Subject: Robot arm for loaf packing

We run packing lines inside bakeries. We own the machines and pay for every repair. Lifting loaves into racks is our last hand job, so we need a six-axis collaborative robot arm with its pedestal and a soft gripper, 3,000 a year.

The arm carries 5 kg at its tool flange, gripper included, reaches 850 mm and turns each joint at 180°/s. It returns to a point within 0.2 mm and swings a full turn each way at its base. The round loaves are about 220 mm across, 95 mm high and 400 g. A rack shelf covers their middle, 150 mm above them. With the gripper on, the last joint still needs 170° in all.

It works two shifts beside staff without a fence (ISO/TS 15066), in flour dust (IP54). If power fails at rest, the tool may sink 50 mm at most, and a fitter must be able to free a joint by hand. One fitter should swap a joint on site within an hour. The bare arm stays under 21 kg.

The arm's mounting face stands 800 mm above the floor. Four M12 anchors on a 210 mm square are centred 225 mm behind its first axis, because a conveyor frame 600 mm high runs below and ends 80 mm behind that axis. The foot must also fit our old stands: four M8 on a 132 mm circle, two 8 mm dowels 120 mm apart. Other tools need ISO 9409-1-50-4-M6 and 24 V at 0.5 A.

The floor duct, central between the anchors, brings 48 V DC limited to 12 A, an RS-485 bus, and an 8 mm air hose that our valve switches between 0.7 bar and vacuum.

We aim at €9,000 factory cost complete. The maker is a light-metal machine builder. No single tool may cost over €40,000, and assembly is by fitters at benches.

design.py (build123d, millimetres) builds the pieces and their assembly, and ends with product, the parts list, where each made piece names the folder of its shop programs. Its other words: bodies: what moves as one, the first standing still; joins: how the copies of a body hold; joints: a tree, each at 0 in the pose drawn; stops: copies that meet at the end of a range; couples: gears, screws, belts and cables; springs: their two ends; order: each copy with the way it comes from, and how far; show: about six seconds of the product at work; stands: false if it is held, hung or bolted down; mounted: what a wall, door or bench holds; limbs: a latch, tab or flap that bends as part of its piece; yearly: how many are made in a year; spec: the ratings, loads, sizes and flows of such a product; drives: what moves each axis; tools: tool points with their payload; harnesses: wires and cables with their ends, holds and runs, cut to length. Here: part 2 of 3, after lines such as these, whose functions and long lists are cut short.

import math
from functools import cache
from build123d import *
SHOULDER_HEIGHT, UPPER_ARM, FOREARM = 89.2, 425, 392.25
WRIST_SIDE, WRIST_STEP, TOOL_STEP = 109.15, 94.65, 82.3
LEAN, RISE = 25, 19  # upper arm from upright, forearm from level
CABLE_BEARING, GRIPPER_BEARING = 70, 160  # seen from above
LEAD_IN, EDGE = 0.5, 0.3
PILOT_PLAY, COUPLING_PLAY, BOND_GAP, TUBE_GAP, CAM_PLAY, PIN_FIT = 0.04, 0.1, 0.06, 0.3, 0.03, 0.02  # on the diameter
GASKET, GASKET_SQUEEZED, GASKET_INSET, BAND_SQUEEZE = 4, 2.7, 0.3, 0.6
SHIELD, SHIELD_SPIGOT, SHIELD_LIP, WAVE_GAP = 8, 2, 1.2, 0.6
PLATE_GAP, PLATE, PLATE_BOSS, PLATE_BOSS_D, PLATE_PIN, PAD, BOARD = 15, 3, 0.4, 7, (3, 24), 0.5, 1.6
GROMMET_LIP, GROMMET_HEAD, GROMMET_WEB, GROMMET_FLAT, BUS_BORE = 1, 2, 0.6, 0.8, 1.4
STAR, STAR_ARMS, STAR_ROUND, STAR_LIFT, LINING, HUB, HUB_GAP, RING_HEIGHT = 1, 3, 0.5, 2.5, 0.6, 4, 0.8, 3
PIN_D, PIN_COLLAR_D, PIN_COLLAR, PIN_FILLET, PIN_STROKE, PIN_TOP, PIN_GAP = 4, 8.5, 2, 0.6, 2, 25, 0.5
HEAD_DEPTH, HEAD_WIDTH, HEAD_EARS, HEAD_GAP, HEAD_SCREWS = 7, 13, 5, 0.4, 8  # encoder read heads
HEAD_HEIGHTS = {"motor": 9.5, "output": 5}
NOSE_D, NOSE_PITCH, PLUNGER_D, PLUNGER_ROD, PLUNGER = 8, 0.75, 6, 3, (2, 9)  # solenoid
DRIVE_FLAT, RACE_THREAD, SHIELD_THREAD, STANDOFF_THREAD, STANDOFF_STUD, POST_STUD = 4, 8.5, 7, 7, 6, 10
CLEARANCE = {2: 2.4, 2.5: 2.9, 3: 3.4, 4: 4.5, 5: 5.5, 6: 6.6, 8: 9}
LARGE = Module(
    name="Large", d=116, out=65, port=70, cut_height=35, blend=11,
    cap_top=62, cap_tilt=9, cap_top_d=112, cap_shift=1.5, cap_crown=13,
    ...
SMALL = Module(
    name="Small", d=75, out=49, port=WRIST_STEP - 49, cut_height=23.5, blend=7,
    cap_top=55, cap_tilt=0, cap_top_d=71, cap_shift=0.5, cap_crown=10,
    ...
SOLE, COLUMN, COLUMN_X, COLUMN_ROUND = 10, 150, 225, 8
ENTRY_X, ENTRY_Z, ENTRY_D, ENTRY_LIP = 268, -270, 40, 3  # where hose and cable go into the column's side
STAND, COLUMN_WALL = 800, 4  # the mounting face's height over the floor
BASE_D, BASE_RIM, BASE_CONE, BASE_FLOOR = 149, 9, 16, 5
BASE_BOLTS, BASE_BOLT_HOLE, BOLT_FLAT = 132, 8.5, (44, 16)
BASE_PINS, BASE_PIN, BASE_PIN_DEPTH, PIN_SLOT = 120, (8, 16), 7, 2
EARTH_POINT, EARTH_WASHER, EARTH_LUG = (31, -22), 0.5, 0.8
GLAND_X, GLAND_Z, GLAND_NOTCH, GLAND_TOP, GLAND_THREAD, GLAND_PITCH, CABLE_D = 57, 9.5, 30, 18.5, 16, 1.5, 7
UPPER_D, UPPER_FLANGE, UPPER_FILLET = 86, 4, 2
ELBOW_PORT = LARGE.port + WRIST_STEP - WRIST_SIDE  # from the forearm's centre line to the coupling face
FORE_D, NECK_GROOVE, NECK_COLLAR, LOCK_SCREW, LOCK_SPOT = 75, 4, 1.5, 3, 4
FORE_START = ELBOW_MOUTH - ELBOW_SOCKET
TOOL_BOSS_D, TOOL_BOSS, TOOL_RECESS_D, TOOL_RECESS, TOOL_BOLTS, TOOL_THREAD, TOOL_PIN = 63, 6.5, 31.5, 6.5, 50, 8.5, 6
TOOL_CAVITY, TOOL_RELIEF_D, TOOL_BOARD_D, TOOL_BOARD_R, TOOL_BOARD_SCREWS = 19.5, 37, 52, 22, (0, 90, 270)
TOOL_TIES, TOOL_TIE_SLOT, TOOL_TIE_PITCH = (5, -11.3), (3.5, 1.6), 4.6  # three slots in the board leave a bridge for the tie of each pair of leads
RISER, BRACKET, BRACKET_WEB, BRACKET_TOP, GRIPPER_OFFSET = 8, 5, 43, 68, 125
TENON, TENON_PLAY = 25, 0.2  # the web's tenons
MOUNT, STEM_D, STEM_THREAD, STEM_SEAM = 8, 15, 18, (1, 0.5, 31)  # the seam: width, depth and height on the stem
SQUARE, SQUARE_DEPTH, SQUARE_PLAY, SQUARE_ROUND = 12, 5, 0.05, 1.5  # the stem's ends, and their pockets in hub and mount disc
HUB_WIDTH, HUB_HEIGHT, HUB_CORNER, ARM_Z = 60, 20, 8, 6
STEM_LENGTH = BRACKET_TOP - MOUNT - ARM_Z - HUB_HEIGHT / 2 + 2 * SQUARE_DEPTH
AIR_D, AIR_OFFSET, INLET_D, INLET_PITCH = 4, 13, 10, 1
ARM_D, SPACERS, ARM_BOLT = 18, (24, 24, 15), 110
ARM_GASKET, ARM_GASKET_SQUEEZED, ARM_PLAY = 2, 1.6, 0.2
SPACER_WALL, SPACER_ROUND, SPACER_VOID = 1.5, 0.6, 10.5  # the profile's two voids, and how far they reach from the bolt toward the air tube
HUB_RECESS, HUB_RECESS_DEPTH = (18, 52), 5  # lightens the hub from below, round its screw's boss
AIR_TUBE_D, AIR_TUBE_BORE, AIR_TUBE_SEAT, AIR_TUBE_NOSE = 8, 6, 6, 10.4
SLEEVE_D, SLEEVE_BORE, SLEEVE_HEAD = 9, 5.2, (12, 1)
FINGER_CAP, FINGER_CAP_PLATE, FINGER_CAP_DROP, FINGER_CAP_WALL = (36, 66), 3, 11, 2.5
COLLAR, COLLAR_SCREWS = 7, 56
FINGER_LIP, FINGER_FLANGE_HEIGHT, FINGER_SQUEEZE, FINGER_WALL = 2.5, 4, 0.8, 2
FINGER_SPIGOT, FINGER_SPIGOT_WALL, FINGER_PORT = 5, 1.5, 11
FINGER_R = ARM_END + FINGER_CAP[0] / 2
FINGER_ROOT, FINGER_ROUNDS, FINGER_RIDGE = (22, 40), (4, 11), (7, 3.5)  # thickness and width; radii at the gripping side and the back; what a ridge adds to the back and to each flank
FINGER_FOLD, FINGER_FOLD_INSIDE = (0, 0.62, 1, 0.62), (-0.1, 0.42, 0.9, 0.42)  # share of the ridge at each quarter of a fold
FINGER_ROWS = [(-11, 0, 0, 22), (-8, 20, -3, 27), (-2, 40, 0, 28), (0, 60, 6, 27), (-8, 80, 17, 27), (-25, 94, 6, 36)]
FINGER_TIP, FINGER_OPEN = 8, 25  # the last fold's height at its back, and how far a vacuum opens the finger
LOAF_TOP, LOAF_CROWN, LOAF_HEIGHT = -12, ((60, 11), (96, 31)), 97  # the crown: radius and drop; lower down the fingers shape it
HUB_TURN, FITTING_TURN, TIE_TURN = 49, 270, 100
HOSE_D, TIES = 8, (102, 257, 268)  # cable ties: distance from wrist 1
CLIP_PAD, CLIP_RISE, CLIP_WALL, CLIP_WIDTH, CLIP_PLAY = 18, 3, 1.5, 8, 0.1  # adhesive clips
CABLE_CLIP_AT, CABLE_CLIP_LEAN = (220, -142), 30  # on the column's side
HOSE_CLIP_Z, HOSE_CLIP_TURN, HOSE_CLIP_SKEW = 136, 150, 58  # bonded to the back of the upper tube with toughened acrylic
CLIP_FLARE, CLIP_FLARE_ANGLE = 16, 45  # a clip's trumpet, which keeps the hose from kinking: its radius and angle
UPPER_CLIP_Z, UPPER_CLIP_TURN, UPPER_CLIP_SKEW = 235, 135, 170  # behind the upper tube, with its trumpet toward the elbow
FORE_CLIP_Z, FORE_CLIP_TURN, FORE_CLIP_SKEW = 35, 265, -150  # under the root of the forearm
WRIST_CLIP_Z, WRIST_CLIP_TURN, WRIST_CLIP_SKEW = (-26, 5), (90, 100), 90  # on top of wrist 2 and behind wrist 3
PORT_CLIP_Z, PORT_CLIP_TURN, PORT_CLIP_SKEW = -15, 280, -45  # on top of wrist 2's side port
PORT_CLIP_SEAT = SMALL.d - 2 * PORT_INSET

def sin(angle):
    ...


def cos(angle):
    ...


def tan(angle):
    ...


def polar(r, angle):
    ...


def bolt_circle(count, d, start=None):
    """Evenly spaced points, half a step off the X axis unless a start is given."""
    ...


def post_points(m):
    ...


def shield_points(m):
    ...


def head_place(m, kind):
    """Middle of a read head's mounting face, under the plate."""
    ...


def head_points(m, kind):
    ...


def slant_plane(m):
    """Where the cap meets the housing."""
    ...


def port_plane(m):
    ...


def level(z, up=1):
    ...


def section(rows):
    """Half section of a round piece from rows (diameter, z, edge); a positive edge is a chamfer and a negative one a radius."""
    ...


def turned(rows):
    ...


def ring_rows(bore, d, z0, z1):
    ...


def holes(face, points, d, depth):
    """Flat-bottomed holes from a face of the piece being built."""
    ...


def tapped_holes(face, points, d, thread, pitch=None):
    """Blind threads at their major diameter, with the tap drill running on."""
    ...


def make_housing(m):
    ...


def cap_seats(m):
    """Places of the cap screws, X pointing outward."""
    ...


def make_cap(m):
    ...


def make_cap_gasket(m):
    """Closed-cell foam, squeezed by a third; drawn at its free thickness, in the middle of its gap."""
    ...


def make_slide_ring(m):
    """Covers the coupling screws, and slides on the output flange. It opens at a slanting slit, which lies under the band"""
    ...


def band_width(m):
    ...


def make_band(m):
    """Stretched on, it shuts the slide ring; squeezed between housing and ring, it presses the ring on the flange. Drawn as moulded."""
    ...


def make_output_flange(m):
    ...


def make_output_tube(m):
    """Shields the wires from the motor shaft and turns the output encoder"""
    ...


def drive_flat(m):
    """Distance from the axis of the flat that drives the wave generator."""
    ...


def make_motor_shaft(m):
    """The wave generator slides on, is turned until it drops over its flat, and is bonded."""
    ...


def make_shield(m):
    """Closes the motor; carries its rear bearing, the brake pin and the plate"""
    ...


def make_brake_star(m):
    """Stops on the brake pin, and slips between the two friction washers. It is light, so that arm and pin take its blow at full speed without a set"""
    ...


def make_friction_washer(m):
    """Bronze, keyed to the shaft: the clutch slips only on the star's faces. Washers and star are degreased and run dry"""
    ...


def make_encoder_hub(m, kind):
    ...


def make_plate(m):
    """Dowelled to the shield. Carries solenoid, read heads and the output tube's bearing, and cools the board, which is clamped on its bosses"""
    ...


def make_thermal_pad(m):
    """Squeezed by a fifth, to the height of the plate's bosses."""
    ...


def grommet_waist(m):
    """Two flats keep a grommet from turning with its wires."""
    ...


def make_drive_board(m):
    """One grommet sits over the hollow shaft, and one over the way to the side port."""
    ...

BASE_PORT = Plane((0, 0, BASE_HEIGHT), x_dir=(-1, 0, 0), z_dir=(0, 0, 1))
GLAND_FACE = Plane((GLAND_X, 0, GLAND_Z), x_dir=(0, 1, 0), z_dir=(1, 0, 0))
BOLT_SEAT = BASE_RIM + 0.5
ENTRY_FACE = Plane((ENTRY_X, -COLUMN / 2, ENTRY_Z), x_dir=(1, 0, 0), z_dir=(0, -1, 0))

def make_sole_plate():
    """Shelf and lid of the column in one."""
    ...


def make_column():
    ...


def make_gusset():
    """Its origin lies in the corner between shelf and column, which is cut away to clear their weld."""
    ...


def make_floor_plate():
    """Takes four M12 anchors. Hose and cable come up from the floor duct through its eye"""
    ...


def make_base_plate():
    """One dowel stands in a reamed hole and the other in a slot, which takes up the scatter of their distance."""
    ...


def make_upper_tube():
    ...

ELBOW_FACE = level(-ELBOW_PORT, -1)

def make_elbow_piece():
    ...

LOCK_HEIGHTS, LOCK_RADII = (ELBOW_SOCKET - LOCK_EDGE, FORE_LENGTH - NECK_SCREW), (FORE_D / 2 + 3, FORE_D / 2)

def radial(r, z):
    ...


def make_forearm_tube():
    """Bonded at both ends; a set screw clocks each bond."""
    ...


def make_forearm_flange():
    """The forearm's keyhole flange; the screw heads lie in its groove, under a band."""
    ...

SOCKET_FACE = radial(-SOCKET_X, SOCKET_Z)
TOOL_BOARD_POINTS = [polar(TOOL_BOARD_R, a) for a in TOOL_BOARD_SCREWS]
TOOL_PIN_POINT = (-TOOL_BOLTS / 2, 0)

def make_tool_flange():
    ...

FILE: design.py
def make_tool_board():
    with BuildPart() as board:
        Cylinder(TOOL_BOARD_D / 2, BOARD, align=(Align.CENTER, Align.CENTER, Align.MIN))
        holes(level(BOARD), TOOL_BOARD_POINTS, CLEARANCE[2.5], BOARD)
        with BuildSketch():
            with Locations(TOOL_TIES):
                with GridLocations(0, TOOL_TIE_PITCH, 1, 3):
                    SlotOverall(*TOOL_TIE_SLOT)
        extrude(amount=BOARD, mode=Mode.SUBTRACT)
    return board.part


# Gripper

RISER_BORE, RISER_EYE, RISER_SPIGOT, DOWEL = 18, 24, 4, (TOOL_PIN, 18)  # the spigot and the dowel locate the bracket
RISER_ROWS = [(RISER_BORE, -RISER - RISER_SPIGOT), (RISER_EYE - PILOT_PLAY, -RISER - RISER_SPIGOT, LEAD_IN), (RISER_EYE - PILOT_PLAY, -RISER), (TOOL_BOSS_D, -RISER, LEAD_IN),
              (TOOL_BOSS_D, 0, LEAD_IN), (TOOL_RECESS_D - PILOT_PLAY, 0), (TOOL_RECESS_D - PILOT_PLAY, 4, LEAD_IN), (RISER_BORE, 4)]
MOUNT_ROWS = [(CLEARANCE[8], 0), (TOOL_BOSS_D, 0, LEAD_IN), (TOOL_BOSS_D, MOUNT, LEAD_IN), (CLEARANCE[8], MOUNT)]
BRACKET_EYE = 16


def make_riser():
    with BuildPart() as riser:
        revolve(section(RISER_ROWS), Axis.Z)
        holes(Plane.XY, bolt_circle(4, TOOL_BOLTS), CLEARANCE[6], RISER)
        holes(Plane.XY, [TOOL_PIN_POINT], TOOL_PIN - PIN_FIT, RISER)
    return riser.part


def bracket_leaf(reach):
    """Outline of the bracket's foot or arm: round about its four screws, and notched at X = reach for the web's tenon."""
    with BuildSketch() as leaf:
        Circle(TOOL_BOSS_D / 2)
        Rectangle(reach, TOOL_BOSS_D, align=(Align.MIN, Align.CENTER))
        with Locations((reach, 0)):
            Rectangle(2 * BRACKET, TENON + TENON_PLAY, mode=Mode.SUBTRACT)
        Circle(BRACKET_EYE / 2, mode=Mode.SUBTRACT)
        with Locations(*bolt_circle(4, TOOL_BOLTS)):
            Circle(CLEARANCE[6] / 2, mode=Mode.SUBTRACT)
    return leaf.sketch


def make_bracket():
    """Foot of the welded Z that sets the gripper beside the wrist. The riser's spigot centres it, and the dowel clocks it in a slot."""
    with BuildPart() as foot:
        extrude(bracket_leaf(BRACKET_WEB + BRACKET), amount=BRACKET)
        holes(level(BRACKET), [(0, 0)], RISER_EYE, BRACKET)
        with BuildSketch():
            with Locations(TOOL_PIN_POINT):
                SlotCenterToCenter(PIN_SLOT / 2, TOOL_PIN + PILOT_PLAY)
        extrude(amount=BRACKET, mode=Mode.SUBTRACT)
    return foot.part


def make_bracket_web():
    """It rises past wrist 2, which it would meet 5 degrees beyond each of WRIST_3_LIMITS."""
    with BuildPart() as web:
        with BuildSketch():
            Rectangle(RISER + BRACKET_TOP, TOOL_BOSS_D)
            Rectangle(RISER + BRACKET_TOP + 2 * BRACKET, TENON)
        extrude(amount=BRACKET)
    return web.part


def make_bracket_arm():
    with BuildPart() as arm:
        extrude(bracket_leaf(GRIPPER_OFFSET - BRACKET_WEB), amount=BRACKET)
    return arm.part


def square_outline(turn=0, grow=0):
    with BuildSketch() as square:
        RectangleRounded(SQUARE + 2 * grow, SQUARE + 2 * grow, SQUARE_ROUND + grow, rotation=turn)
    return square.sketch


def square_pocket(face, turn=0):
    """Takes an end of the stem, which is screwed against its floor"""
    extrude(face * square_outline(turn), amount=-SQUARE_DEPTH, mode=Mode.SUBTRACT)
    extrude(face.offset(-EDGE) * square_outline(turn), amount=EDGE, taper=-45, mode=Mode.SUBTRACT)


def make_mount_disc():
    """Its pocket clocks the gripper."""
    with BuildPart() as disc:
        revolve(section(MOUNT_ROWS), Axis.Z)
        square_pocket(level(0, -1), -HUB_TURN)
        holes(level(MOUNT), bolt_circle(4, TOOL_BOLTS), 6, MOUNT)
    return disc.part


STEM_ROWS = [(0, 0), (STEM_D, 0, EDGE), (STEM_D, STEM_LENGTH, EDGE), (0, STEM_LENGTH)]
STEM_GROOVE = (STEM_D - 2 * STEM_SEAM[1], STEM_SEAM[2], STEM_SEAM[2] + STEM_SEAM[0])  # diameter, from, to
SQUARE_LENGTH = SQUARE_DEPTH + 0.3


def make_stem():
    """A square at each end carries the torque."""
    with BuildPart() as stem:
        revolve(section(STEM_ROWS), Axis.Z)
        revolve(section(ring_rows(STEM_GROOVE[0], STEM_D + 1, *STEM_GROOVE[1:])), Axis.Z, mode=Mode.SUBTRACT)
        for face in (level(0, -1), level(STEM_LENGTH)):
            tapped_holes(face, [(0, 0)], 8, STEM_THREAD)
            with BuildSketch(face):
                Circle(STEM_D)
                Rectangle(SQUARE - SQUARE_PLAY, SQUARE - SQUARE_PLAY, mode=Mode.SUBTRACT)
            extrude(amount=-SQUARE_LENGTH, mode=Mode.SUBTRACT)
    return stem.part


HUB_FACES = [Plane((*polar(HUB_WIDTH / 2, a), 0), x_dir=(-sin(a), cos(a), 0), z_dir=(cos(a), sin(a), 0)) for a in (0, 90, 180, 270)]
HUB_THREAD, AIR_DEPTH, INLET_POINT, INLET_THREAD = 10, HUB_WIDTH / 2 + AIR_OFFSET + AIR_D, (-AIR_OFFSET, -AIR_OFFSET), 6.5


def make_gripper_hub():
    """Four air bores that meet in a ring feed the four arms from one inlet."""
    with BuildPart() as hub:
        with BuildSketch():
            RectangleRounded(HUB_WIDTH, HUB_WIDTH, HUB_CORNER)
        extrude(amount=HUB_HEIGHT / 2, both=True)
        holes(level(HUB_HEIGHT / 2), [(0, 0)], CLEARANCE[8], HUB_HEIGHT)
        square_pocket(level(HUB_HEIGHT / 2))
        revolve(section(ring_rows(*HUB_RECESS, -HUB_HEIGHT / 2, HUB_RECESS_DEPTH - HUB_HEIGHT / 2)), Axis.Z, mode=Mode.SUBTRACT)
        tapped_holes(level(HUB_HEIGHT / 2), [INLET_POINT], INLET_D, INLET_THREAD, INLET_PITCH)
        for face in HUB_FACES:
            tapped_holes(face, [(0, 0)], 5, HUB_THREAD)
            for d, depth in ((AIR_TUBE_D + 0.1, AIR_TUBE_SEAT), (AIR_D, AIR_DEPTH)):
                add(face * Pos(AIR_OFFSET, 0) * turned([(0, 0), (d, 0), (d, -depth), (0, -depth - 0.3 * d)]), mode=Mode.SUBTRACT)
    return hub.part


def arm_section(bolt_bore=CLEARANCE[5], tube_bore=AIR_TUBE_D + ARM_PLAY):
    """Section of a gripper arm: one bore for the bolt and one for the air tube."""
    with BuildSketch() as arm:
        SlotCenterPoint((AIR_OFFSET / 2, 0), (0, 0), ARM_D)
        Circle(bolt_bore / 2, mode=Mode.SUBTRACT)
        with Locations((AIR_OFFSET, 0)):
            Circle(tube_bore / 2, mode=Mode.SUBTRACT)
    return arm.sketch


def spacer_section():
    """A hollow profile: a web joins the rings round bolt and air tube to the skin."""
    with BuildSketch() as voids:
        SlotCenterPoint((AIR_OFFSET / 2, 0), (0, 0), ARM_D - 2 * SPACER_WALL)
        split(bisect_by=Plane.YZ.offset(SPACER_VOID), keep=Keep.BOTTOM)
        Circle(SLEEVE_D / 2, mode=Mode.SUBTRACT)
        with Locations((AIR_OFFSET, 0)):
            Circle((AIR_TUBE_D + ARM_PLAY) / 2 + SPACER_WALL, mode=Mode.SUBTRACT)
        Rectangle(2 * ARM_D, SPACER_WALL, mode=Mode.SUBTRACT)
        fillet([corner for corner in voids.vertices() if abs(corner.X) > SPACER_WALL], SPACER_ROUND)
    return arm_section() - voids.sketch


@cache
def make_spacer(length):
    """Clamped metal to metal, and kept from turning by the air tube."""
    with BuildPart() as spacer:
        extrude(spacer_section(), amount=length)
        chamfer([edge for face in spacer.faces().filter_by(Plane.XY) for edge in face.outer_wire().edges()], LEAD_IN)
    return spacer.part


AIR_TUBE_LENGTH = AIR_TUBE_SEAT + sum(SPACERS) + ARM_GASKET_SQUEEZED + AIR_TUBE_NOSE
AIR_TUBE_ROWS = [(AIR_TUBE_BORE, 0), (AIR_TUBE_D, 0), (AIR_TUBE_D, AIR_TUBE_LENGTH, LEAD_IN), (AIR_TUBE_BORE, AIR_TUBE_LENGTH)]


@cache
def make_air_tube():
    """Bonded in the hub. It leads the air to the finger's cap without a joint, and keys spacers, gasket and cap"""
    return turned(AIR_TUBE_ROWS)


@cache
def make_arm_gasket():
    """Tight on the air tube, and squeezed against the cap."""
    with BuildPart() as gasket:
        extrude(arm_section(SLEEVE_D + ARM_PLAY, AIR_TUBE_D - 0.4), amount=ARM_GASKET)
    return gasket.part


SLEEVE_LENGTH = FINGER_CAP[0] + ARM_GASKET_SQUEEZED
SLEEVE_TOP = SLEEVE_LENGTH + SLEEVE_HEAD[1]
SLEEVE_ROWS = [(SLEEVE_BORE, 0), (SLEEVE_D, 0, EDGE), (SLEEVE_D, SLEEVE_LENGTH), (SLEEVE_HEAD[0], SLEEVE_LENGTH), (SLEEVE_HEAD[0], SLEEVE_TOP), (SLEEVE_BORE, SLEEVE_TOP)]


@cache
def make_bolt_sleeve():
    """Takes the arm bolt's force right through the cap."""
    return turned(SLEEVE_ROWS)


def finger_cap_body():
    """Plate, two tunnels, and the spigot that backs the finger's flange. The origin lies on the bolt's axis, above the middle of the finger; X points outward."""
    depth, width = FINGER_CAP
    with BuildPart() as body:
        with BuildSketch(level(-FINGER_CAP_DROP)):
            RectangleRounded(depth, width, 10)
        extrude(amount=FINGER_CAP_PLATE)
        with BuildSketch(Plane.YZ):
            for y, r in ((0, ARM_D / 2), (AIR_OFFSET, ARM_D / 2 - 2)):
                with BuildLine():
                    arch = CenterArc((y, 0), r, 2, 176)
                    Polyline(arch @ 1, (y - r - FINGER_CAP_DROP * tan(2), -FINGER_CAP_DROP), (y + r + FINGER_CAP_DROP * tan(2), -FINGER_CAP_DROP), arch @ 0)
                make_face()
        extrude(amount=depth / 2, both=True)
        for inset, taper, mode in ((FINGER_WALL - 0.1, 1, Mode.ADD), (FINGER_WALL + FINGER_SPIGOT_WALL, -1, Mode.SUBTRACT)):
            extrude(level(-FINGER_CAP_DROP) * finger_root(inset), amount=FINGER_SPIGOT, dir=(0, 0, -1), taper=taper, mode=mode)
    return body.part


def finger_cap_bores():
    """The bores for sleeve and air tube, drawn toward the hub."""
    depth, tube = FINGER_CAP[0], (AIR_TUBE_D + ARM_PLAY) / 2
    with BuildPart() as bores:
        for y, r, drop in ((0, 6.8, 8.5), (AIR_OFFSET, tube + 0.1, 7.2)):
            with BuildSketch(Plane.YZ.offset(-depth / 2).location * Pos(y, 0)) as tunnel:
                with BuildLine():
                    Polyline((-r, 0), (-r, -drop), (r, -drop), (r, 0))
                    CenterArc((0, 0), r, 0, 180)
                make_face()
                fillet(tunnel.vertices().group_by(Axis.Y)[0], 2.5)
            extrude(amount=depth - FINGER_CAP_WALL, taper=0.6)
        with Locations(Plane.YZ):
            Cylinder((SLEEVE_D + ARM_PLAY) / 2, depth)
        with BuildSketch(Plane.YZ.offset(depth / 2).location * Pos(AIR_OFFSET, -tube + 0.2)):
            Rectangle(2, FINGER_CAP_DROP, align=(Align.CENTER, Align.MAX))
        extrude(amount=-depth, taper=0.6, mode=Mode.SUBTRACT)
    return bores.part


COLLAR_POINTS = [(0, side * COLLAR_SCREWS / 2) for side in (1, -1)]


@cache
def make_finger_cap():
    with BuildPart() as cap:
        add(finger_cap_body())
        add(finger_cap_bores(), mode=Mode.SUBTRACT)
        holes(level(-FINGER_CAP_DROP, -1), COLLAR_POINTS, CLEARANCE[3], FINGER_CAP_PLATE)
        with Locations((0, FINGER_PORT, -FINGER_CAP_DROP)):
            Cone(AIR_D / 2 + 0.2, AIR_D / 2, FINGER_CAP_DROP, align=(Align.CENTER, Align.CENTER, Align.MIN), mode=Mode.SUBTRACT)
    return cap.part


def finger_section(thickness, inset=0, flare=0, slope=0):
    """A flat gripping side on the Y axis and a well-rounded back, which flares at a ridge. slope: the gripping side's, against the section's normal."""
    front, back, half = inset / cos(slope), thickness - inset, FINGER_ROOT[1] / 2 - inset
    with BuildSketch(mode=Mode.PRIVATE) as outline:
        Polygon((front, -half), (back, -half - flare), (back, half + flare), (front, half), align=None)
        for corners, radius in zip(outline.vertices().group_by(Axis.X), FINGER_ROUNDS):
            fillet([outline.vertices().sort_by_distance(corner)[0] for corner in corners], max(radius - inset, 0.5))
    return outline.sketch


def finger_root(inset=0):
    return Pos(-FINGER_ROOT[0] / 2, 0) * finger_section(FINGER_ROOT[0], inset)


@cache
def finger_curl():
    """The middle of the gripping side, from the collar to the tip."""
    return Edge.make_spline([Vector(x, 0, -COLLAR - drop) for x, drop, *_ in FINGER_ROWS])


@cache
def finger_body(inset):
    """The bellows as it curls round a loaf, hanging from its flange at z = 0. The last fold is a wedge, whose lip reaches under the loaf."""
    count, sections = 4 * (len(FINGER_ROWS) - 1), []
    for k in range(count + 1):
        fold = min(k, count - 1) // 4
        wedge, part = fold == count // 4 - 1, k / 4 - fold
        part *= 1 - inset * wedge / FINGER_TIP  # the hollow ends a wall short of the tip
        share, ridge = (fold + part) * 4 / count, 0 if wedge or not k else (FINGER_FOLD_INSIDE if inset else FINGER_FOLD)[k % 4]
        tilt, thickness = (a + part * (b - a) for a, b in zip(FINGER_ROWS[fold][2:], FINGER_ROWS[fold + 1][2:]))
        face = Plane(finger_curl() @ share, x_dir=(cos(tilt), 0, -sin(tilt)), z_dir=(sin(tilt), 0, cos(tilt)))
        slope = (finger_curl() % share).get_angle(-face.z_dir) if k else 0
        sections.append((face * finger_section(thickness + ridge * FINGER_RIDGE[0], inset, ridge * FINGER_RIDGE[1], slope)).face())
    with BuildPart() as body:
        for k in range(0, count, 4):
            loft(sections[k:k + 5], clean=False)
        extrude(sections[0], amount=COLLAR + inset, dir=(0, 0, 1), clean=False)
        if not inset:
            extrude(finger_root(-FINGER_LIP), amount=FINGER_FLANGE_HEIGHT, dir=(0, 0, -1), clean=False)
    return body.part


@cache
def make_finger():
    with BuildPart() as finger:
        add(finger_body(0))
        add(finger_body(FINGER_WALL), mode=Mode.SUBTRACT)
    return finger.part


@cache
def make_collar():
    """Squeezes the finger's flange against its cap."""
    with BuildPart() as collar:
        with BuildSketch():
            SlotOverall(FINGER_CAP[1], FINGER_CAP[0], rotation=90)
            add(finger_root(-0.1), mode=Mode.SUBTRACT)
        extrude(amount=FINGER_SQUEEZE + 0.5 - COLLAR)
        extrude(finger_root(-FINGER_LIP - 0.5), amount=FINGER_FLANGE_HEIGHT - FINGER_SQUEEZE, dir=(0, 0, -1), mode=Mode.SUBTRACT)
        holes(Plane.XY, COLLAR_POINTS, 3, COLLAR)
    return collar.part


# Bought units, drawn to their outside sizes


@cache
def make_flexspline(m):
    with BuildPart() as spline:
        bore, brim = m.spline_d - 1.2, m.gear_top - m.brim
        revolve(section([(bore, m.gear_z + 1), (m.spline_d, m.gear_z + 1), (m.spline_d, m.gear_top - 1.4), (m.race_d + 2, m.gear_top - 1.4), (m.race_d + 2, brim),
                         (m.gear_d, brim), (m.gear_d, m.gear_top, EDGE), (m.race_d + 2, m.gear_top), (m.race_d + 2, m.gear_top - 0.8), (bore, m.gear_top - 0.8)]), Axis.Z)
        holes(level(m.gear_top), bolt_circle(*m.outer_screws[:2]), CLEARANCE[m.screw], m.brim)
    return spline.part


def race_rows(m, d):
    """The vee in which the crossed rollers run, from below."""
    middle = m.gear_top - m.brim - m.outer_width / 2
    return [(d, middle - 3), (d + 5, middle), (d, middle + 3)]


@cache
def make_bearing_outer_ring(m):
    top = m.gear_top - m.brim
    with BuildPart() as ring:
        revolve(section([(m.race_d + 0.1, top), (m.gear_d, top), (m.gear_d, top - m.outer_width), (m.race_d + 0.1, top - m.outer_width), *race_rows(m, m.race_d + 0.1)]), Axis.Z)
        holes(level(top), bolt_circle(*m.outer_screws[:2]), CLEARANCE[m.screw], m.outer_width)
    return ring.part


@cache
def make_bearing_inner_ring(m):
    low, top = m.gear_z + m.ring_width, m.gear_top - m.brim
    with BuildPart() as ring:
        revolve(section([(m.spline_d + 2, low), (m.race_d, low), *race_rows(m, m.race_d), (m.race_d, top), (m.spline_d + 2, top)]), Axis.Z)
        holes(level(low, -1), bolt_circle(*m.inner_screws[:2]), m.screw, RACE_THREAD)
    return ring.part


@cache
def make_ring_gear(m):
    with BuildPart() as ring:
        revolve(section([(m.spline_d + 0.2, m.gear_z), (m.ring_d, m.gear_z, LEAD_IN), (m.ring_d, m.gear_z + m.ring_width), (m.spline_d + 0.2, m.gear_z + m.ring_width)]), Axis.Z)
        holes(level(m.gear_z + m.ring_width), bolt_circle(*m.inner_screws[:2]), CLEARANCE[m.screw], m.ring_width)
    return ring.part


@cache
def make_wave_generator(m):
    """Cam and thin bearing, with a hub that takes the shaft's flat; the oval is drawn round"""
    low, top, hub = m.gear_z + 1, m.gear_z + m.ring_width, m.bearing[0] + 5
    with BuildPart() as cam:
        revolve(section([(m.gear_bore, low), (m.spline_d - 1.4, low), (m.spline_d - 1.4, top, LEAD_IN), (hub, top), (hub, top + 2.5 + DRIVE_FLAT),
                         (m.bearing[0] + 0.1, top + 2.5 + DRIVE_FLAT), (m.bearing[0] + 0.1, top + 3), (m.gear_bore, top + 3, LEAD_IN)]), Axis.Z)
        with BuildSketch(level(top + 3)):
            Circle(hub / 2 - 1)
            split(bisect_by=Plane.YZ.offset(drive_flat(m) + 0.03), keep=Keep.TOP)
        extrude(amount=DRIVE_FLAT - 0.5)
    return cam.part


@cache
def make_stator(m):
    """Lamination stack with its end windings."""
    d, (low, high), top = m.stator_d - BOND_GAP, m.stack, m.stator_z + m.stator_length
    inner, outer = m.stator_bore + 2, m.stator_d - 5
    return turned([(inner, m.stator_z, -1), (outer, m.stator_z, -1), (outer, low), (d, low), (d, high), (outer + 3, high), (outer + 3, top, -1), (inner, top, -1), (inner, high), (m.stator_bore, high), (m.stator_bore, low), (inner, low)])


@cache
def make_rotor(m):
    return turned([(m.rotor_seat, m.stack[0], LEAD_IN), (m.stator_bore - 1, m.stack[0]), (m.stator_bore - 1, m.stack[1]), (m.rotor_seat, m.stack[1])])


@cache
def make_bearing_race(size, inner):
    """One ring of a sealed ball bearing; the balls are drawn as a bead on the inner one."""
    bore, d, width = size
    part = bore + 0.4 * (d - bore) + (0 if inner else 0.06)
    track = [(part, 0), (part, width / 2 - 1), (part + 2, width / 2), (part, width / 2 + 1), (part, width)]
    return turned([*track, (bore if inner else d, width, EDGE), (bore if inner else d, 0, EDGE)])

@cache
def make_shaft_seal(m):
    d, width = m.seal[0] + 0.2, m.seal[1]  # its rubber jacket is oversize
    return turned([(d, 0, EDGE), (d, width), (d - 2, width), (d - 2, 1), (m.seal_track + 2.5, 1), (m.seal_track + 2, width), (m.seal_track, width - 0.7), (m.seal_track + 1, 0)])


@cache
def make_wave_spring(m):
    """Drawn as the ring that its waves fill, a little into the bearing and the lip that it presses apart"""
    return turned(ring_rows(m.bearing[1] - 4.4, m.bearing[1] - 0.4, -0.1, WAVE_GAP + 0.1))


@cache
def make_disc_spring(m):
    """Its inner edge lies down, so it is on its pilot before the hub comes. It works on the flat of its curve, and needs no setting. Drawn a little into the washer that it presses."""
    sunk = 0.2
    return turned([(m.spring_bore, m.spring_strip - sunk), (m.spring_bore, -sunk), (m.spring_d, m.spring_fitted - m.spring_strip), (m.spring_d, m.spring_fitted)])


@cache
def make_encoder_ring(m):
    return turned([(m.ring[0], 0, EDGE), (m.ring[1], 0), (m.ring[1], RING_HEIGHT), (m.ring[0], RING_HEIGHT)])


@cache
def make_read_head(kind):
    with BuildPart() as head:
        Box(HEAD_DEPTH, HEAD_WIDTH, HEAD_EARS, align=(Align.CENTER, Align.CENTER, Align.MAX))
        Box(HEAD_DEPTH, HEAD_SCREWS - 4.2, HEAD_HEIGHTS[kind], align=(Align.CENTER, Align.CENTER, Align.MAX))
        holes(Plane.XY, [(0.5, side * HEAD_SCREWS / 2) for side in (1, -1)], 2.2, HEAD_EARS)
    return head.part


@cache
def make_solenoid(m):
    """Tubular push solenoid that screws into the plate."""
    d, length = m.solenoid
    chamber = PLUNGER[1] + PIN_STROKE
    return turned([(PIN_D + 0.1, -PLATE), (NOSE_D, -PLATE), (NOSE_D, 0), (d, 0), (d, length, LEAD_IN), (PLUNGER_ROD + 0.1, length), (PLUNGER_ROD + 0.1, chamber),
                   (PLUNGER_D + 0.1, chamber), (PLUNGER_D + 0.1, PLUNGER[0] - 0.3), (PIN_D + 0.1, PLUNGER[0] - 0.3)])


@cache
def make_plunger(m):
    """Its rod stands out of the solenoid: a finger on it frees the brake."""
    top, socket = m.solenoid[1] + 2, PIN_TOP - PLATE_GAP - PLATE
    return turned([(0, socket), (PIN_D + PILOT_PLAY, socket), (PIN_D + PILOT_PLAY, PLUNGER[0]), (PLUNGER_D, PLUNGER[0]), (PLUNGER_D, PLUNGER[1]), (PLUNGER_ROD, PLUNGER[1]), (PLUNGER_ROD, top, EDGE), (0, top)])


def grommet_bores(power):
    """Middles of the bores for the power pair and the bus pair."""
    return [(0, (BUS_BORE + GROMMET_WEB) / 2), (0, -(power + GROMMET_WEB) / 2)]


@cache
def make_grommet(m, power):
    """Grips each pair in a bore of its own. The knife slits through which the wires are laid in are shut, and not drawn"""
    d, head, top = m.grommet_d, m.grommet_d + 2, BOARD + GROMMET_HEAD
    with BuildPart() as grommet:
        extrude(grommet_waist(m), amount=BOARD)
        revolve(section([(0, -GROMMET_LIP), (d - 0.6, -GROMMET_LIP), (m.grommet_lip, 0), (0, 0)]), Axis.Z)
        revolve(section([(0, BOARD), (head, BOARD), (head, top, -1), (0, top)]), Axis.Z)
        for p, bore in zip(grommet_bores(power), (power, BUS_BORE)):
            holes(level(top), [p], bore, top + GROMMET_LIP)
    return grommet.part


def make_tool_socket():
    """M8 panel plug with eight pins, IEC 61076-2-104."""
    with BuildPart() as socket:
        revolve(section([(0, -7), (8, -7), (8, 0), (10.5, 0), (10.5, 1.5), (8, 1.5), (8, 10, LEAD_IN), (6, 10), (6, 4), (0, 4)]), Axis.Z)
        with BuildSketch(level(4)):
            with Locations((0, 0), *bolt_circle(7, 3.8)):
                Circle(0.3)
        extrude(amount=5)
    return socket.part


def make_gland():
    with BuildPart() as gland:
        revolve(section([(CABLE_D, -8), (12, -8), (12, 5.5), (16.8, 5.5), (16.8, 16), (12, 22), (CABLE_D, 22)]), Axis.Z)
        with BuildSketch():
            RegularPolygon(7.5, 6, major_radius=False)
            Circle(CABLE_D / 2, mode=Mode.SUBTRACT)
        extrude(amount=3.5)
    return gland.part


def make_entry_bush():
    """Snaps into the column's wall; the hose slides over its rounded lips."""
    bore, back = ENTRY_D - 2 * ENTRY_LIP, -COLUMN_WALL - ENTRY_LIP
    return turned([(bore, back, -2), (ENTRY_D - 1, back), (ENTRY_D + 1, -COLUMN_WALL), (ENTRY_D, -COLUMN_WALL), (ENTRY_D, 0),
                   (ENTRY_D + 2 * ENTRY_LIP, 0), (ENTRY_D + 2 * ENTRY_LIP, ENTRY_LIP, -1), (bore, ENTRY_LIP, -2.5)])


FITTING_HEIGHT, FITTING_REACH = 14, 22


def make_air_fitting():
    """Push-in elbow for an 8 mm hose."""
    with BuildPart() as fitting:
        revolve(section([(0, -5), (INLET_D, -5), (INLET_D, 0), (13, 0), (13, FITTING_HEIGHT + 7, -3), (0, FITTING_HEIGHT + 7)]), Axis.Z)
        with BuildSketch():
            RegularPolygon(7, 6, major_radius=False)
        extrude(amount=4)
        with BuildSketch(radial(FITTING_REACH, FITTING_HEIGHT)):
            Circle(6)
        extrude(amount=-FITTING_REACH)
        holes(level(-5, -1), [(0, 0)], 5, FITTING_HEIGHT + 8)
        holes(radial(FITTING_REACH, FITTING_HEIGHT), [(0, 0)], 4.5, FITTING_REACH)
    return fitting.part


@cache
def make_cable_tie(d):
    """Round a tube of that diameter and the hose that lies on it."""
    with BuildPart() as tie:
        with BuildSketch():
            for grow, mode in ((1.2, Mode.ADD), (0, Mode.SUBTRACT)):
                tube, hose, apart = d / 2 + grow, HOSE_D / 2 + 0.1 + grow, (d + HOSE_D) / 2 + 0.2
                wrap = math.degrees(math.acos((tube - hose) / apart))
                with BuildLine():
                    back, front = CenterArc((0, 0), tube, wrap, 360 - 2 * wrap), CenterArc((apart, 0), hose, -wrap, 2 * wrap)
                    Line(back @ 1, front @ 0)
                    Line(front @ 1, back @ 0)
                make_face(mode=mode)
            with Locations(Rot(0, 0, 80) * Pos(d / 2 + 3, 0)):
                Rectangle(5, 6)
        extrude(amount=2.4, both=True)
    return tie.part


def make_pad_clip(d, seat_d=0, skew=0, trumpet=False):
    """Ring on Z, with its pad toward -X. On a tube of seat_d the pad follows the tube, which the ring crosses at skew. A trumpet flares the lower mouth."""
    face = -d / 2 - CLIP_RISE
    with BuildPart() as clip:
        with Locations((-d / 2 - CLIP_WALL / 2, 0, 0)):
            Box(CLIP_RISE - CLIP_WALL / 2 + (2 if seat_d else 0), CLIP_PAD, CLIP_PAD, align=(Align.MAX, Align.CENTER, Align.CENTER))
        revolve(section(ring_rows(d + CLIP_PLAY, d + 2 * CLIP_WALL, -CLIP_WIDTH / 2, CLIP_WIDTH / 2)), Axis.Z)
        if trumpet:
            with BuildSketch(Plane.XZ):
                with BuildLine():
                    CenterArc(((d + CLIP_PLAY) / 2 + CLIP_FLARE, -CLIP_WIDTH / 2), CLIP_FLARE - CLIP_WALL / 2, 180, CLIP_FLARE_ANGLE)
                trace(line_width=CLIP_WALL)
            revolve(axis=Axis.Z)
        if seat_d:
            with Locations(Pos(face - seat_d / 2, 0, 0) * Rot(skew, 0, 0)):
                Cylinder(seat_d / 2, 2 * CLIP_PAD, mode=Mode.SUBTRACT)
    return clip.part


def make_loaf():
    """Its lower flank lies in the fingers."""
    flank = [finger_curl() @ share + Vector(FINGER_R, 0, ARM_Z - FINGER_CAP_DROP - LOAF_TOP) for share in (0.5, 0.6, 0.7, 0.8, 0.9, 1)]
    with BuildPart() as loaf:
        with BuildSketch(Plane.XZ):
            with BuildLine():
                crust = Spline((0, 0), *[(r, -drop) for r, drop in LOAF_CROWN], *[(p.X, p.Z) for p in flank], (FINGER_R / 2, -LOAF_HEIGHT), tangents=((1, 0), (-1, 0)))
                Polyline(crust @ 1, (0, -LOAF_HEIGHT), crust @ 0)
            make_face()
        revolve(axis=Axis.Z)
    return loaf.part


# Standard parts

CAP_HEAD = {2: (3.8, 1.5), 2.5: (4.5, 2), 3: (5.5, 2.5), 4: (7, 3), 5: (8.5, 4), 6: (10, 5), 8: (13, 6)}  # ISO 4762: head, key
BUTTON_HEAD = {3: (5.7, 1.65, 2), 6: (10.5, 3.3, 4), 8: (14, 4.4, 5)}  # ISO 7380: head, height, key
HEX_HEAD = {3: (5.5, 2), 4: (7, 2.8)}  # ISO 4017: flats, height
WASHER = {3: (7, 0.5), 4: (9, 0.8)}  # ISO 10673, captive: outside, thickness


def key_socket(z, key, depth):
    with BuildSketch(level(z), mode=Mode.PRIVATE) as hexagon:
        RegularPolygon(key / 2, 6, major_radius=False)
    extrude(hexagon.sketch, amount=-depth, mode=Mode.SUBTRACT)


@cache
def make_cap_screw(d, length):
    head, key = CAP_HEAD[d]
    with BuildPart() as screw:
        revolve(section([(0, -length), (d, -length, 0.12 * d), (d, 0), (head, 0), (head, d, 0.1 * d), (0, d)]), Axis.Z)
        key_socket(d, key, 0.55 * d)
    return screw.part


@cache
def make_button_screw(d, length):
    head, height, key = BUTTON_HEAD[d]
    with BuildPart() as screw:
        revolve(section([(0, -length), (d, -length, 0.12 * d), (d, 0), (head, 0), (head, height, -0.85 * height), (0, height)]), Axis.Z)
        key_socket(height, key, 0.65 * height)
    return screw.part


@cache
def make_hex_screw(d, length):
    flats, height = HEX_HEAD[d]
    with BuildPart() as screw:
        revolve(section([(0, -length), (d, -length, 0.12 * d), (d, 0), (0, 0)]), Axis.Z)
        with BuildSketch():
            RegularPolygon(flats / 2, 6, major_radius=False)
        extrude(amount=height)
    return screw.part


@cache
def make_set_screw(d, length):
    with BuildPart() as screw:
        revolve(section([(0, -length), (d, -length, 0.12 * d), (d, 0), (0, 0)]), Axis.Z)
        key_socket(0, d / 2, d / 2)
    return screw.part


@cache
def make_washer_screw(make_screw, d, length):
    """ISO 10644: the washer is captive under the head, and lies on z = 0."""
    outside, thickness = WASHER[d]
    with BuildPart() as screw:
        Cylinder(outside / 2, thickness, align=(Align.CENTER, Align.CENTER, Align.MIN))
        add(Pos(0, 0, thickness) * make_screw(d, length))
    return screw.part


def make_earth_washer():
    """DIN 6798 A; its teeth, which bite through the anodising, are not drawn"""
    return turned(ring_rows(4.3, 8, 0, EARTH_WASHER))


@cache
def make_standoff(length, stud):
    """Hexagon spacer with an M3 stud below and an M3 thread above."""
    with BuildPart() as standoff:
        with BuildSketch():
            RegularPolygon(2.5, 6, major_radius=False)
        extrude(amount=length)
        Cylinder(1.5, stud, align=(Align.CENTER, Align.CENTER, Align.MAX))
        holes(level(length), [(0, 0)], 3, STANDOFF_THREAD)
    return standoff.part


@cache
def make_dowel(d, length):
    return turned([(0, 0), (d, 0, 0.1 * d), (d, length, 0.1 * d), (0, length)])


# The chain of joints


def frame(origin, z, x):
    return Plane(origin, x_dir=x, z_dir=z).location


def point(place, x=0.0, y=0.0, z=0.0):
    return [round(v, 3) for v in (place * Pos(x, y, z)).position]


def way(place, x=0.0, y=0.0, z=0.0):
    return [round(v, 6) for v in ((place * Pos(x, y, z)).position - place.position).normalized()]


def clip_place(tube, seat_d, z, turn, skew):
    """The middle of a hose clip's ring, on a tube of seat_d about the Z axis of a place."""
    return tube * Rot(0, 0, turn) * Pos((seat_d + HOSE_D) / 2 + CLIP_RISE, 0, z) * Rot(-skew, 0, 0)


class Joint:
    """A module in its place. Its housing travels with one link; its output is clocked to the other link's alignment screw."""

    def __init__(self, number, name, m, centre, cap, port, align, link, output):
        self.number, self.name, self.m, self.link, self.output = number, name, m, link, output
        self.at, self.out = frame(centre, cap, port), frame(centre, cap, align)
        self.rotor = self.at * Rot(0, 0, m.brake_angle)
        self.brake = self.rotor * Pos(m.pin_r, 0, m.shield_top)
        self.axis = way(self.at, z=1 if m is LARGE else -1)

    def some(self, piece, count):
        """Names of this module's copies of a piece."""
        first = (self.number - 1) % 3 * count
        return [f"{self.m.name} {piece}-{first + k + 1}" for k in range(count)]

    def one(self, piece):
        return self.some(piece, 1)[0]

    def each(self, *pieces):
        return [self.one(piece) for piece in pieces]


UP, BACK, RIGHT = Vector(0, 0, 1), Vector(0, 1, 0), Vector(1, 0, 0)
ALONG_UPPER, ALONG_FORE = Vector(sin(LEAN), 0, cos(LEAN)), Vector(-cos(RISE), 0, sin(RISE))
TO_CABLE, TO_GRIPPER = Vector(polar(1, CABLE_BEARING)), Vector(polar(1, GRIPPER_BEARING))
WAIST = UP * (STAND + SHOULDER_HEIGHT)
SHOULDER = WAIST - BACK * (LARGE.port + LARGE.out)
ELBOW = SHOULDER + ALONG_UPPER * UPPER_ARM
BEND = ELBOW + BACK * (LARGE.out + ELBOW_PORT)
WRIST_1 = BEND + ALONG_FORE * FOREARM
WRIST_2 = WRIST_1 - BACK * WRIST_STEP
WRIST_3 = WRIST_2 - RIGHT * WRIST_STEP

LINKS = ["base plate", "shoulder link", "upper arm", "forearm", "wrist 1 link", "wrist 2 link", "tool"]
JOINTS = [
    Joint(1, "base", LARGE, WAIST, UP, -BACK, -TO_CABLE, LINKS[1], LINKS[0]),
    Joint(2, "shoulder", LARGE, SHOULDER, -BACK, ALONG_UPPER, UP, LINKS[2], LINKS[1]),
    Joint(3, "elbow", LARGE, ELBOW, -BACK, -ALONG_UPPER, ALONG_FORE, LINKS[2], LINKS[3]),
    Joint(4, "wrist 1", SMALL, WRIST_1, BACK, -ALONG_FORE, RIGHT, LINKS[3], LINKS[4]),
    Joint(5, "wrist 2", SMALL, WRIST_2, RIGHT, BACK, UP, LINKS[4], LINKS[5]),
    Joint(6, "wrist 3", SMALL, WRIST_3, UP, RIGHT, TO_GRIPPER, LINKS[5], LINKS[6]),
]
J1, J2, J3, J4, J5, J6 = JOINTS
ARM, WRIST = JOINTS[:3], JOINTS[3:]

FLIP = Rot(180, 0, 0)
AT_BASE = frame(UP * STAND, UP, TO_CABLE)
AT_UPPER = J2.at * port_plane(LARGE).location
AT_BEND = frame(BEND, BACK, ALONG_FORE)
AT_FORE = frame(BEND + ALONG_FORE * FORE_START, ALONG_FORE, -BACK)
AT_NECK = J4.at * port_plane(SMALL).location
AT_TOOL = J6.out * Pos(0, 0, -SMALL.out)
AT_FACE = J6.out * Pos(0, 0, -TOOL_STEP)
AT_MOUNT = AT_FACE * Pos(GRIPPER_OFFSET, 0, BRACKET_TOP - MOUNT)
AT_HUB = AT_FACE * Pos(GRIPPER_OFFSET, 0, ARM_Z) * Rot(0, 0, HUB_TURN)
AT_FITTING = AT_HUB * Pos(*INLET_POINT, HUB_HEIGHT / 2) * Rot(0, 0, FITTING_TURN)
AT_ARMS = [AT_HUB * face.location for face in HUB_FACES]
AT_FINGERS = [AT_HUB * Rot(0, 0, 90 * k) * Pos(FINGER_R, 0, 0) for k in range(4)]
AT_TIES = [AT_FORE * Pos(0, 0, FOREARM - FORE_START - back) * Rot(0, 0, TIE_TURN) for back in TIES]
AT_CABLE_CLIP = AT_BASE * Pos(CABLE_CLIP_AT[0], -(COLUMN + CABLE_D) / 2 - CLIP_RISE, CABLE_CLIP_AT[1]) * Rot(0, 0, -90) * Rot(CABLE_CLIP_LEAN, 0, 0)
AT_HOSE_CLIP = clip_place(AT_UPPER, UPPER_D, HOSE_CLIP_Z, HOSE_CLIP_TURN, HOSE_CLIP_SKEW)
AT_UPPER_CLIP = clip_place(AT_UPPER, UPPER_D, UPPER_CLIP_Z, UPPER_CLIP_TURN, UPPER_CLIP_SKEW)
AT_FORE_CLIP = clip_place(AT_FORE, FORE_D, FORE_CLIP_Z, FORE_CLIP_TURN, FORE_CLIP_SKEW)
AT_WRIST_CLIPS = [clip_place(j.at, SMALL.d, z, turn, WRIST_CLIP_SKEW) for j, z, turn in zip((J5, J6), WRIST_CLIP_Z, WRIST_CLIP_TURN)]
AT_PORT_CLIP = clip_place(J5.at * port_plane(SMALL).location, PORT_CLIP_SEAT, PORT_CLIP_Z, PORT_CLIP_TURN, PORT_CLIP_SKEW)
AT_COLLAR_SCREWS = [at * Pos(*p, FINGER_CAP_PLATE - FINGER_CAP_DROP) for at in AT_FINGERS for p in COLLAR_POINTS]
SPACER_STEPS = [sum(SPACERS[:k]) for k in range(len(SPACERS))]

# The faces that the coupling screws' washers lie on
LARGE_COUPLINGS = [j.out * Pos(0, 0, LARGE.flange - LARGE.out) for j in ARM]
TUBE_COUPLINGS = [j.at * port_plane(LARGE).offset(UPPER_FLANGE).location for j in (J2, J3)]
SMALL_COUPLINGS = [AT_NECK * Pos(0, 0, SMALL.flange)] + [j.out * Pos(0, 0, SMALL.flange - SMALL.out) for j in WRIST]
LARGE_PORTS = [(AT_BASE, BASE_PORT), (J1.at, port_plane(LARGE)), (AT_BEND, ELBOW_FACE), (J2.at, port_plane(LARGE)), (J3.at, port_plane(LARGE))]
SMALL_PORTS = [(j.at, port_plane(SMALL)) for j in WRIST] + [(AT_TOOL, Plane.XY)]


# Each kind of grommet: its bore for the power pair, and the boards and sides where it sits
GROMMETS = {
    "Large grommet": (5.4, [(J1, "shaft"), (J1, "port"), (J2, "shaft"), (J2, "port"), (J3, "port")]),
    "Elbow grommet": (3.6, [(J3, "shaft")]),
    "Small grommet": (3.2, [(J4, "port"), (J4, "shaft"), (J5, "port"), (J5, "shaft"), (J6, "port")]),
    "Tool grommet": (1.7, [(J6, "shaft")]),
}


def grommet_place(j, side):
    return j.at * Pos(j.m.grommet_x if side == "port" else 0, 0, j.m.board_z)


def grommets(piece):
    bore, seats = GROMMETS[piece]
    return [grommet_place(j, side) * make_grommet(j.m, bore) for j, side in seats]


def grommet_at(j, side):
    """The copy that sits there, and its bore."""
    return next((f"{piece}-{seats.index((j, side)) + 1}", bore) for piece, (bore, seats) in GROMMETS.items() if (j, side) in seats)


def outer_screw_places(j):
    return [j.at * Pos(*p, j.m.gear_top - j.m.brim - j.m.outer_width) * FLIP for p in bolt_circle(*j.m.outer_screws[:2])]


def inner_screw_places(j):
    return [j.out * Pos(*p, j.m.gear_z - j.m.flange_web) * FLIP for p in bolt_circle(*j.m.inner_screws[:2])]


def head_screw_places(j):
    return [j.at * Pos(*p, j.m.plate_z - HEAD_EARS) * FLIP for kind in HEAD_HEIGHTS for p in head_points(j.m, kind)]


def post_places(j, length):
    return [j.at * Pos(*polar(j.m.post_r, a), j.m.board_top) for a in j.m.posts if j.m.posts[a] == length]


if __name__ == "__main__":
    assembly = Compound(children=[
        AT_BASE * Pos(COLUMN_X, 0, -STAND) * make_floor_plate(),  # Floor plate-1
        AT_BASE * make_column(),  # Column-1
        AT_BASE * Pos(COLUMN_X - COLUMN / 2, SOLE / 2, -SOLE) * Rot(90, 0, 180) * make_gusset(),  # Gusset-1
        AT_BASE * Pos(0, 0, -SOLE) * make_sole_plate(),  # Sole plate-1
        AT_BASE * ENTRY_FACE.location * make_entry_bush(),  # Entry bush-1
        *[AT_BASE * Pos(*p, BASE_PIN_DEPTH - 1 - BASE_PIN[1]) * make_dowel(*BASE_PIN) for p in bolt_circle(2, BASE_PINS)],  # Base dowel
        AT_BASE * Pos(*EARTH_POINT, BASE_FLOOR) * make_earth_washer(),  # Earth washer-1
        AT_BASE * Pos(*EARTH_POINT, BASE_FLOOR + EARTH_WASHER + EARTH_LUG) * make_cap_screw(4, 6),  # Earth screw-1
        AT_BASE * make_base_plate(),  # Base plate-1
        *[AT_BASE * Pos(*p, BOLT_SEAT) * make_cap_screw(8, 20) for p in bolt_circle(4, BASE_BOLTS)],  # Base bolt
        AT_BASE * GLAND_FACE.location * make_gland(),  # Cable gland-1
        AT_UPPER * make_upper_tube(),  # Upper tube-1
        AT_BEND * make_elbow_piece(),  # Elbow piece-1
        AT_FORE * make_forearm_tube(),  # Forearm tube-1
        AT_NECK * make_forearm_flange(),  # Forearm flange-1
        AT_NECK * Pos(0, 0, SMALL.flange - 0.5 - BAND_SQUEEZE / 2) * make_band(SMALL),  # Forearm band-1
        *[AT_FORE * radial(r, z).location * make_set_screw(LOCK_SCREW, 5) for r, z in zip(LOCK_RADII, LOCK_HEIGHTS)],  # Lock screw
        AT_TOOL * make_tool_flange(),  # Tool flange-1
        AT_TOOL * Pos(0, 0, -TOOL_CAVITY) * make_tool_board(),  # Tool board-1
        *[AT_TOOL * Pos(*p, BOARD - TOOL_CAVITY) * make_cap_screw(2.5, 6) for p in TOOL_BOARD_POINTS],  # Tool board screw
        AT_TOOL * SOCKET_FACE.location * make_tool_socket(),  # Tool connector-1
        *[j.at * make_housing(LARGE) for j in ARM],  # Large housing
        *[j.at * make_cap(LARGE) for j in ARM],  # Large cap
        *[j.at * slant_plane(LARGE).offset((GASKET_SQUEEZED - GASKET) / 2).location * make_cap_gasket(LARGE) for j in ARM],  # Large cap gasket
        *[j.at * place * make_button_screw(3, 8) for j in ARM for place in cap_seats(LARGE)],  # Large cap screw
        *[j.at * Pos(0, 0, LARGE.rim - LARGE.out) * make_slide_ring(LARGE) for j in ARM],  # Large slide ring
        *[j.at * Pos(0, 0, LARGE.mouth + BAND_SQUEEZE / 2 - band_width(LARGE)) * make_band(LARGE) for j in ARM],  # Large sealing band
        *[j.out * make_output_flange(LARGE) for j in ARM],  # Large output flange
        *[j.out * make_output_tube(LARGE) for j in ARM],  # Large output tube
        *[j.out * Pos(0, 0, LARGE.seal_z) * make_shaft_seal(LARGE) for j in ARM],  # Large shaft seal
        *[j.out * make_ring_gear(LARGE) for j in ARM],  # Large ring gear
        *[j.out * make_bearing_inner_ring(LARGE) for j in ARM],  # Large bearing inner ring
        *[j.at * make_bearing_outer_ring(LARGE) for j in ARM],  # Large bearing outer ring
        *[j.at * make_flexspline(LARGE) for j in ARM],  # Large flexspline
        *[j.rotor * make_wave_generator(LARGE) for j in ARM],  # Large wave generator
        *[place * make_cap_screw(LARGE.screw, LARGE.outer_screws[2]) for j in ARM for place in outer_screw_places(j)],  # Large gear screw
        *[place * make_cap_screw(LARGE.screw, LARGE.inner_screws[2]) for j in ARM for place in inner_screw_places(j)],  # Large flange screw
        *[j.at * make_stator(LARGE) for j in ARM],  # Large stator
        *[j.rotor * make_rotor(LARGE) for j in ARM],  # Large rotor
        *[j.rotor * make_motor_shaft(LARGE) for j in ARM],  # Large motor shaft
        *[j.at * Pos(0, 0, z) * make_bearing_race(LARGE.bearing, True) for j in ARM for z in (LARGE.front_bearing, LARGE.rear_bearing)],  # Large inner race
        *[j.at * Pos(0, 0, z) * make_bearing_race(LARGE.bearing, False) for j in ARM for z in (LARGE.front_bearing, LARGE.rear_bearing)],  # Large outer race
        *[j.at * Pos(0, 0, LARGE.wave_z) * make_wave_spring(LARGE) for j in ARM],  # Large wave spring
        *[j.at * make_shield(LARGE) for j in ARM],  # Large bearing shield
        *[j.at * Pos(*p, LARGE.shield_top) * make_cap_screw(3, 12) for j in ARM for p in shield_points(LARGE)],  # Large shield screw
        *[j.rotor * Pos(0, 0, z) * make_friction_washer(LARGE) for j in ARM for z in (LARGE.star_z - LINING, LARGE.star_z + STAR)],  # Large friction washer
        *[j.rotor * Pos(0, 0, LARGE.star_z) * make_brake_star(LARGE) for j in ARM],  # Large brake star
        *[j.rotor * Pos(0, 0, LARGE.star_z + STAR + LINING) * make_disc_spring(LARGE) for j in ARM],  # Large disc spring
        *[j.brake * Pos(0, 0, PLATE_GAP + PLATE) * make_solenoid(LARGE) for j in ARM],  # Large solenoid
        *[j.brake * Pos(0, 0, PLATE_GAP + PLATE) * make_plunger(LARGE) for j in ARM],  # Large plunger
        *[j.rotor * Pos(0, 0, LARGE.motor_hub_z) * make_encoder_hub(LARGE, "motor") for j in ARM],  # Large motor encoder hub
        *[j.rotor * Pos(0, 0, LARGE.motor_hub_z + HUB - RING_HEIGHT) * make_encoder_ring(LARGE) for j in ARM],  # Large motor encoder ring
        *[j.at * head_place(LARGE, "motor") * make_read_head("motor") for j in ARM],  # Large motor read head
        *[j.out * Pos(0, 0, LARGE.output_hub_z) * make_encoder_hub(LARGE, "output") for j in ARM],  # Large output encoder hub
        *[j.out * Pos(0, 0, LARGE.output_hub_z + HUB - RING_HEIGHT) * make_encoder_ring(LARGE) for j in ARM],  # Large output encoder ring
        *[j.at * head_place(LARGE, "output") * make_read_head("output") for j in ARM],  # Large output read head
        *[j.at * Pos(*p, LARGE.shield_top) * make_standoff(PLATE_GAP, STANDOFF_STUD) for j in ARM for p in post_points(LARGE)],  # Large standoff
        *[j.out * Pos(0, 0, LARGE.tube_bearing_z) * make_bearing_race(LARGE.tube_bearing, True) for j in ARM],  # Large tube inner race
        *[j.at * Pos(0, 0, LARGE.tube_bearing_z) * make_bearing_race(LARGE.tube_bearing, False) for j in ARM],  # Large tube outer race
        *[j.at * Pos(0, 0, LARGE.plate_z) * make_plate(LARGE) for j in ARM],  # Large cooling plate
        *[j.at * Pos(0, 0, LARGE.board_z - (PLATE_BOSS + PAD) / 2) * make_thermal_pad(LARGE) for j in ARM],  # Large thermal pad
        *[j.at * Pos(0, 0, LARGE.board_z) * make_drive_board(LARGE) for j in ARM],  # Large drive board
        *[j.at * make_housing(SMALL) for j in WRIST],  # Small housing
        *[j.at * make_cap(SMALL) for j in WRIST],  # Small cap
        *[j.at * slant_plane(SMALL).offset((GASKET_SQUEEZED - GASKET) / 2).location * make_cap_gasket(SMALL) for j in WRIST],  # Small cap gasket
        *[j.at * place * make_button_screw(3, 8) for j in WRIST for place in cap_seats(SMALL)],  # Small cap screw
        *[j.at * Pos(0, 0, SMALL.rim - SMALL.out) * make_slide_ring(SMALL) for j in WRIST],  # Small slide ring
        *[j.at * Pos(0, 0, SMALL.mouth + BAND_SQUEEZE / 2 - band_width(SMALL)) * make_band(SMALL) for j in WRIST],  # Small sealing band
        *[j.out * make_output_flange(SMALL) for j in WRIST],  # Small output flange
        *[j.out * make_output_tube(SMALL) for j in WRIST],  # Small output tube
        *[j.out * Pos(0, 0, SMALL.seal_z) * make_shaft_seal(SMALL) for j in WRIST],  # Small shaft seal
        *[j.out * make_ring_gear(SMALL) for j in WRIST],  # Small ring gear
        *[j.out * make_bearing_inner_ring(SMALL) for j in WRIST],  # Small bearing inner ring
        *[j.at * make_bearing_outer_ring(SMALL) for j in WRIST],  # Small bearing outer ring
        *[j.at * make_flexspline(SMALL) for j in WRIST],  # Small flexspline
        *[j.rotor * make_wave_generator(SMALL) for j in WRIST],  # Small wave generator
        *[place * make_cap_screw(SMALL.screw, SMALL.outer_screws[2]) for j in WRIST for place in outer_screw_places(j)],  # Small gear screw
        *[place * make_cap_screw(SMALL.screw, SMALL.inner_screws[2]) for j in WRIST for place in inner_screw_places(j)],  # Small flange screw
        *[j.at * make_stator(SMALL) for j in WRIST],  # Small stator
        *[j.rotor * make_rotor(SMALL) for j in WRIST],  # Small rotor
        *[j.rotor * make_motor_shaft(SMALL) for j in WRIST],  # Small motor shaft
        *[j.at * Pos(0, 0, z) * make_bearing_race(SMALL.bearing, True) for j in WRIST for z in (SMALL.front_bearing, SMALL.rear_bearing)],  # Small inner race
        *[j.at * Pos(0, 0, z) * make_bearing_race(SMALL.bearing, False) for j in WRIST for z in (SMALL.front_bearing, SMALL.rear_bearing)],  # Small outer race
        *[j.at * Pos(0, 0, SMALL.wave_z) * make_wave_spring(SMALL) for j in WRIST],  # Small wave spring
        *[j.at * make_shield(SMALL) for j in WRIST],  # Small bearing shield
        *[j.at * Pos(*p, SMALL.shield_top) * make_cap_screw(3, 12) for j in WRIST for p in shield_points(SMALL)],  # Small shield screw
        *[j.rotor * Pos(0, 0, z) * make_friction_washer(SMALL) for j in WRIST for z in (SMALL.star_z - LINING, SMALL.star_z + STAR)],  # Small friction washer
        *[j.rotor * Pos(0, 0, SMALL.star_z) * make_brake_star(SMALL) for j in WRIST],  # Small brake star
        *[j.rotor * Pos(0, 0, SMALL.star_z + STAR + LINING) * make_disc_spring(SMALL) for j in WRIST],  # Small disc spring
        *[j.brake * Pos(0, 0, PLATE_GAP + PLATE) * make_solenoid(SMALL) for j in WRIST],  # Small solenoid
        *[j.brake * Pos(0, 0, PLATE_GAP + PLATE) * make_plunger(SMALL) for j in WRIST],  # Small plunger
        *[j.rotor * Pos(0, 0, SMALL.motor_hub_z) * make_encoder_hub(SMALL, "motor") for j in WRIST],  # Small motor encoder hub
        *[j.rotor * Pos(0, 0, SMALL.motor_hub_z + HUB - RING_HEIGHT) * make_encoder_ring(SMALL) for j in WRIST],  # Small motor encoder ring
        *[j.at * head_place(SMALL, "motor") * make_read_head("motor") for j in WRIST],  # Small motor read head
        *[j.out * Pos(0, 0, SMALL.output_hub_z) * make_encoder_hub(SMALL, "output") for j in WRIST],  # Small output encoder hub
        *[j.out * Pos(0, 0, SMALL.output_hub_z + HUB - RING_HEIGHT) * make_encoder_ring(SMALL) for j in WRIST],  # Small output encoder ring
        *[j.at * head_place(SMALL, "output") * make_read_head("output") for j in WRIST],  # Small output read head
        *[j.at * Pos(*p, SMALL.shield_top) * make_standoff(PLATE_GAP, STANDOFF_STUD) for j in WRIST for p in post_points(SMALL)],  # Small standoff
        *[j.out * Pos(0, 0, SMALL.tube_bearing_z) * make_bearing_race(SMALL.tube_bearing, True) for j in WRIST],  # Small tube inner race
        *[j.at * Pos(0, 0, SMALL.tube_bearing_z) * make_bearing_race(SMALL.tube_bearing, False) for j in WRIST],  # Small tube outer race
        *[j.at * Pos(0, 0, SMALL.plate_z) * make_plate(SMALL) for j in WRIST],  # Small cooling plate
        *[j.at * Pos(0, 0, SMALL.board_z - (PLATE_BOSS + PAD) / 2) * make_thermal_pad(SMALL) for j in WRIST],  # Small thermal pad
        *[j.at * Pos(0, 0, SMALL.board_z) * make_drive_board(SMALL) for j in WRIST],  # Small drive board
        *[place * make_standoff(20, POST_STUD) for j in ARM for place in post_places(j, 20)],  # Large long post
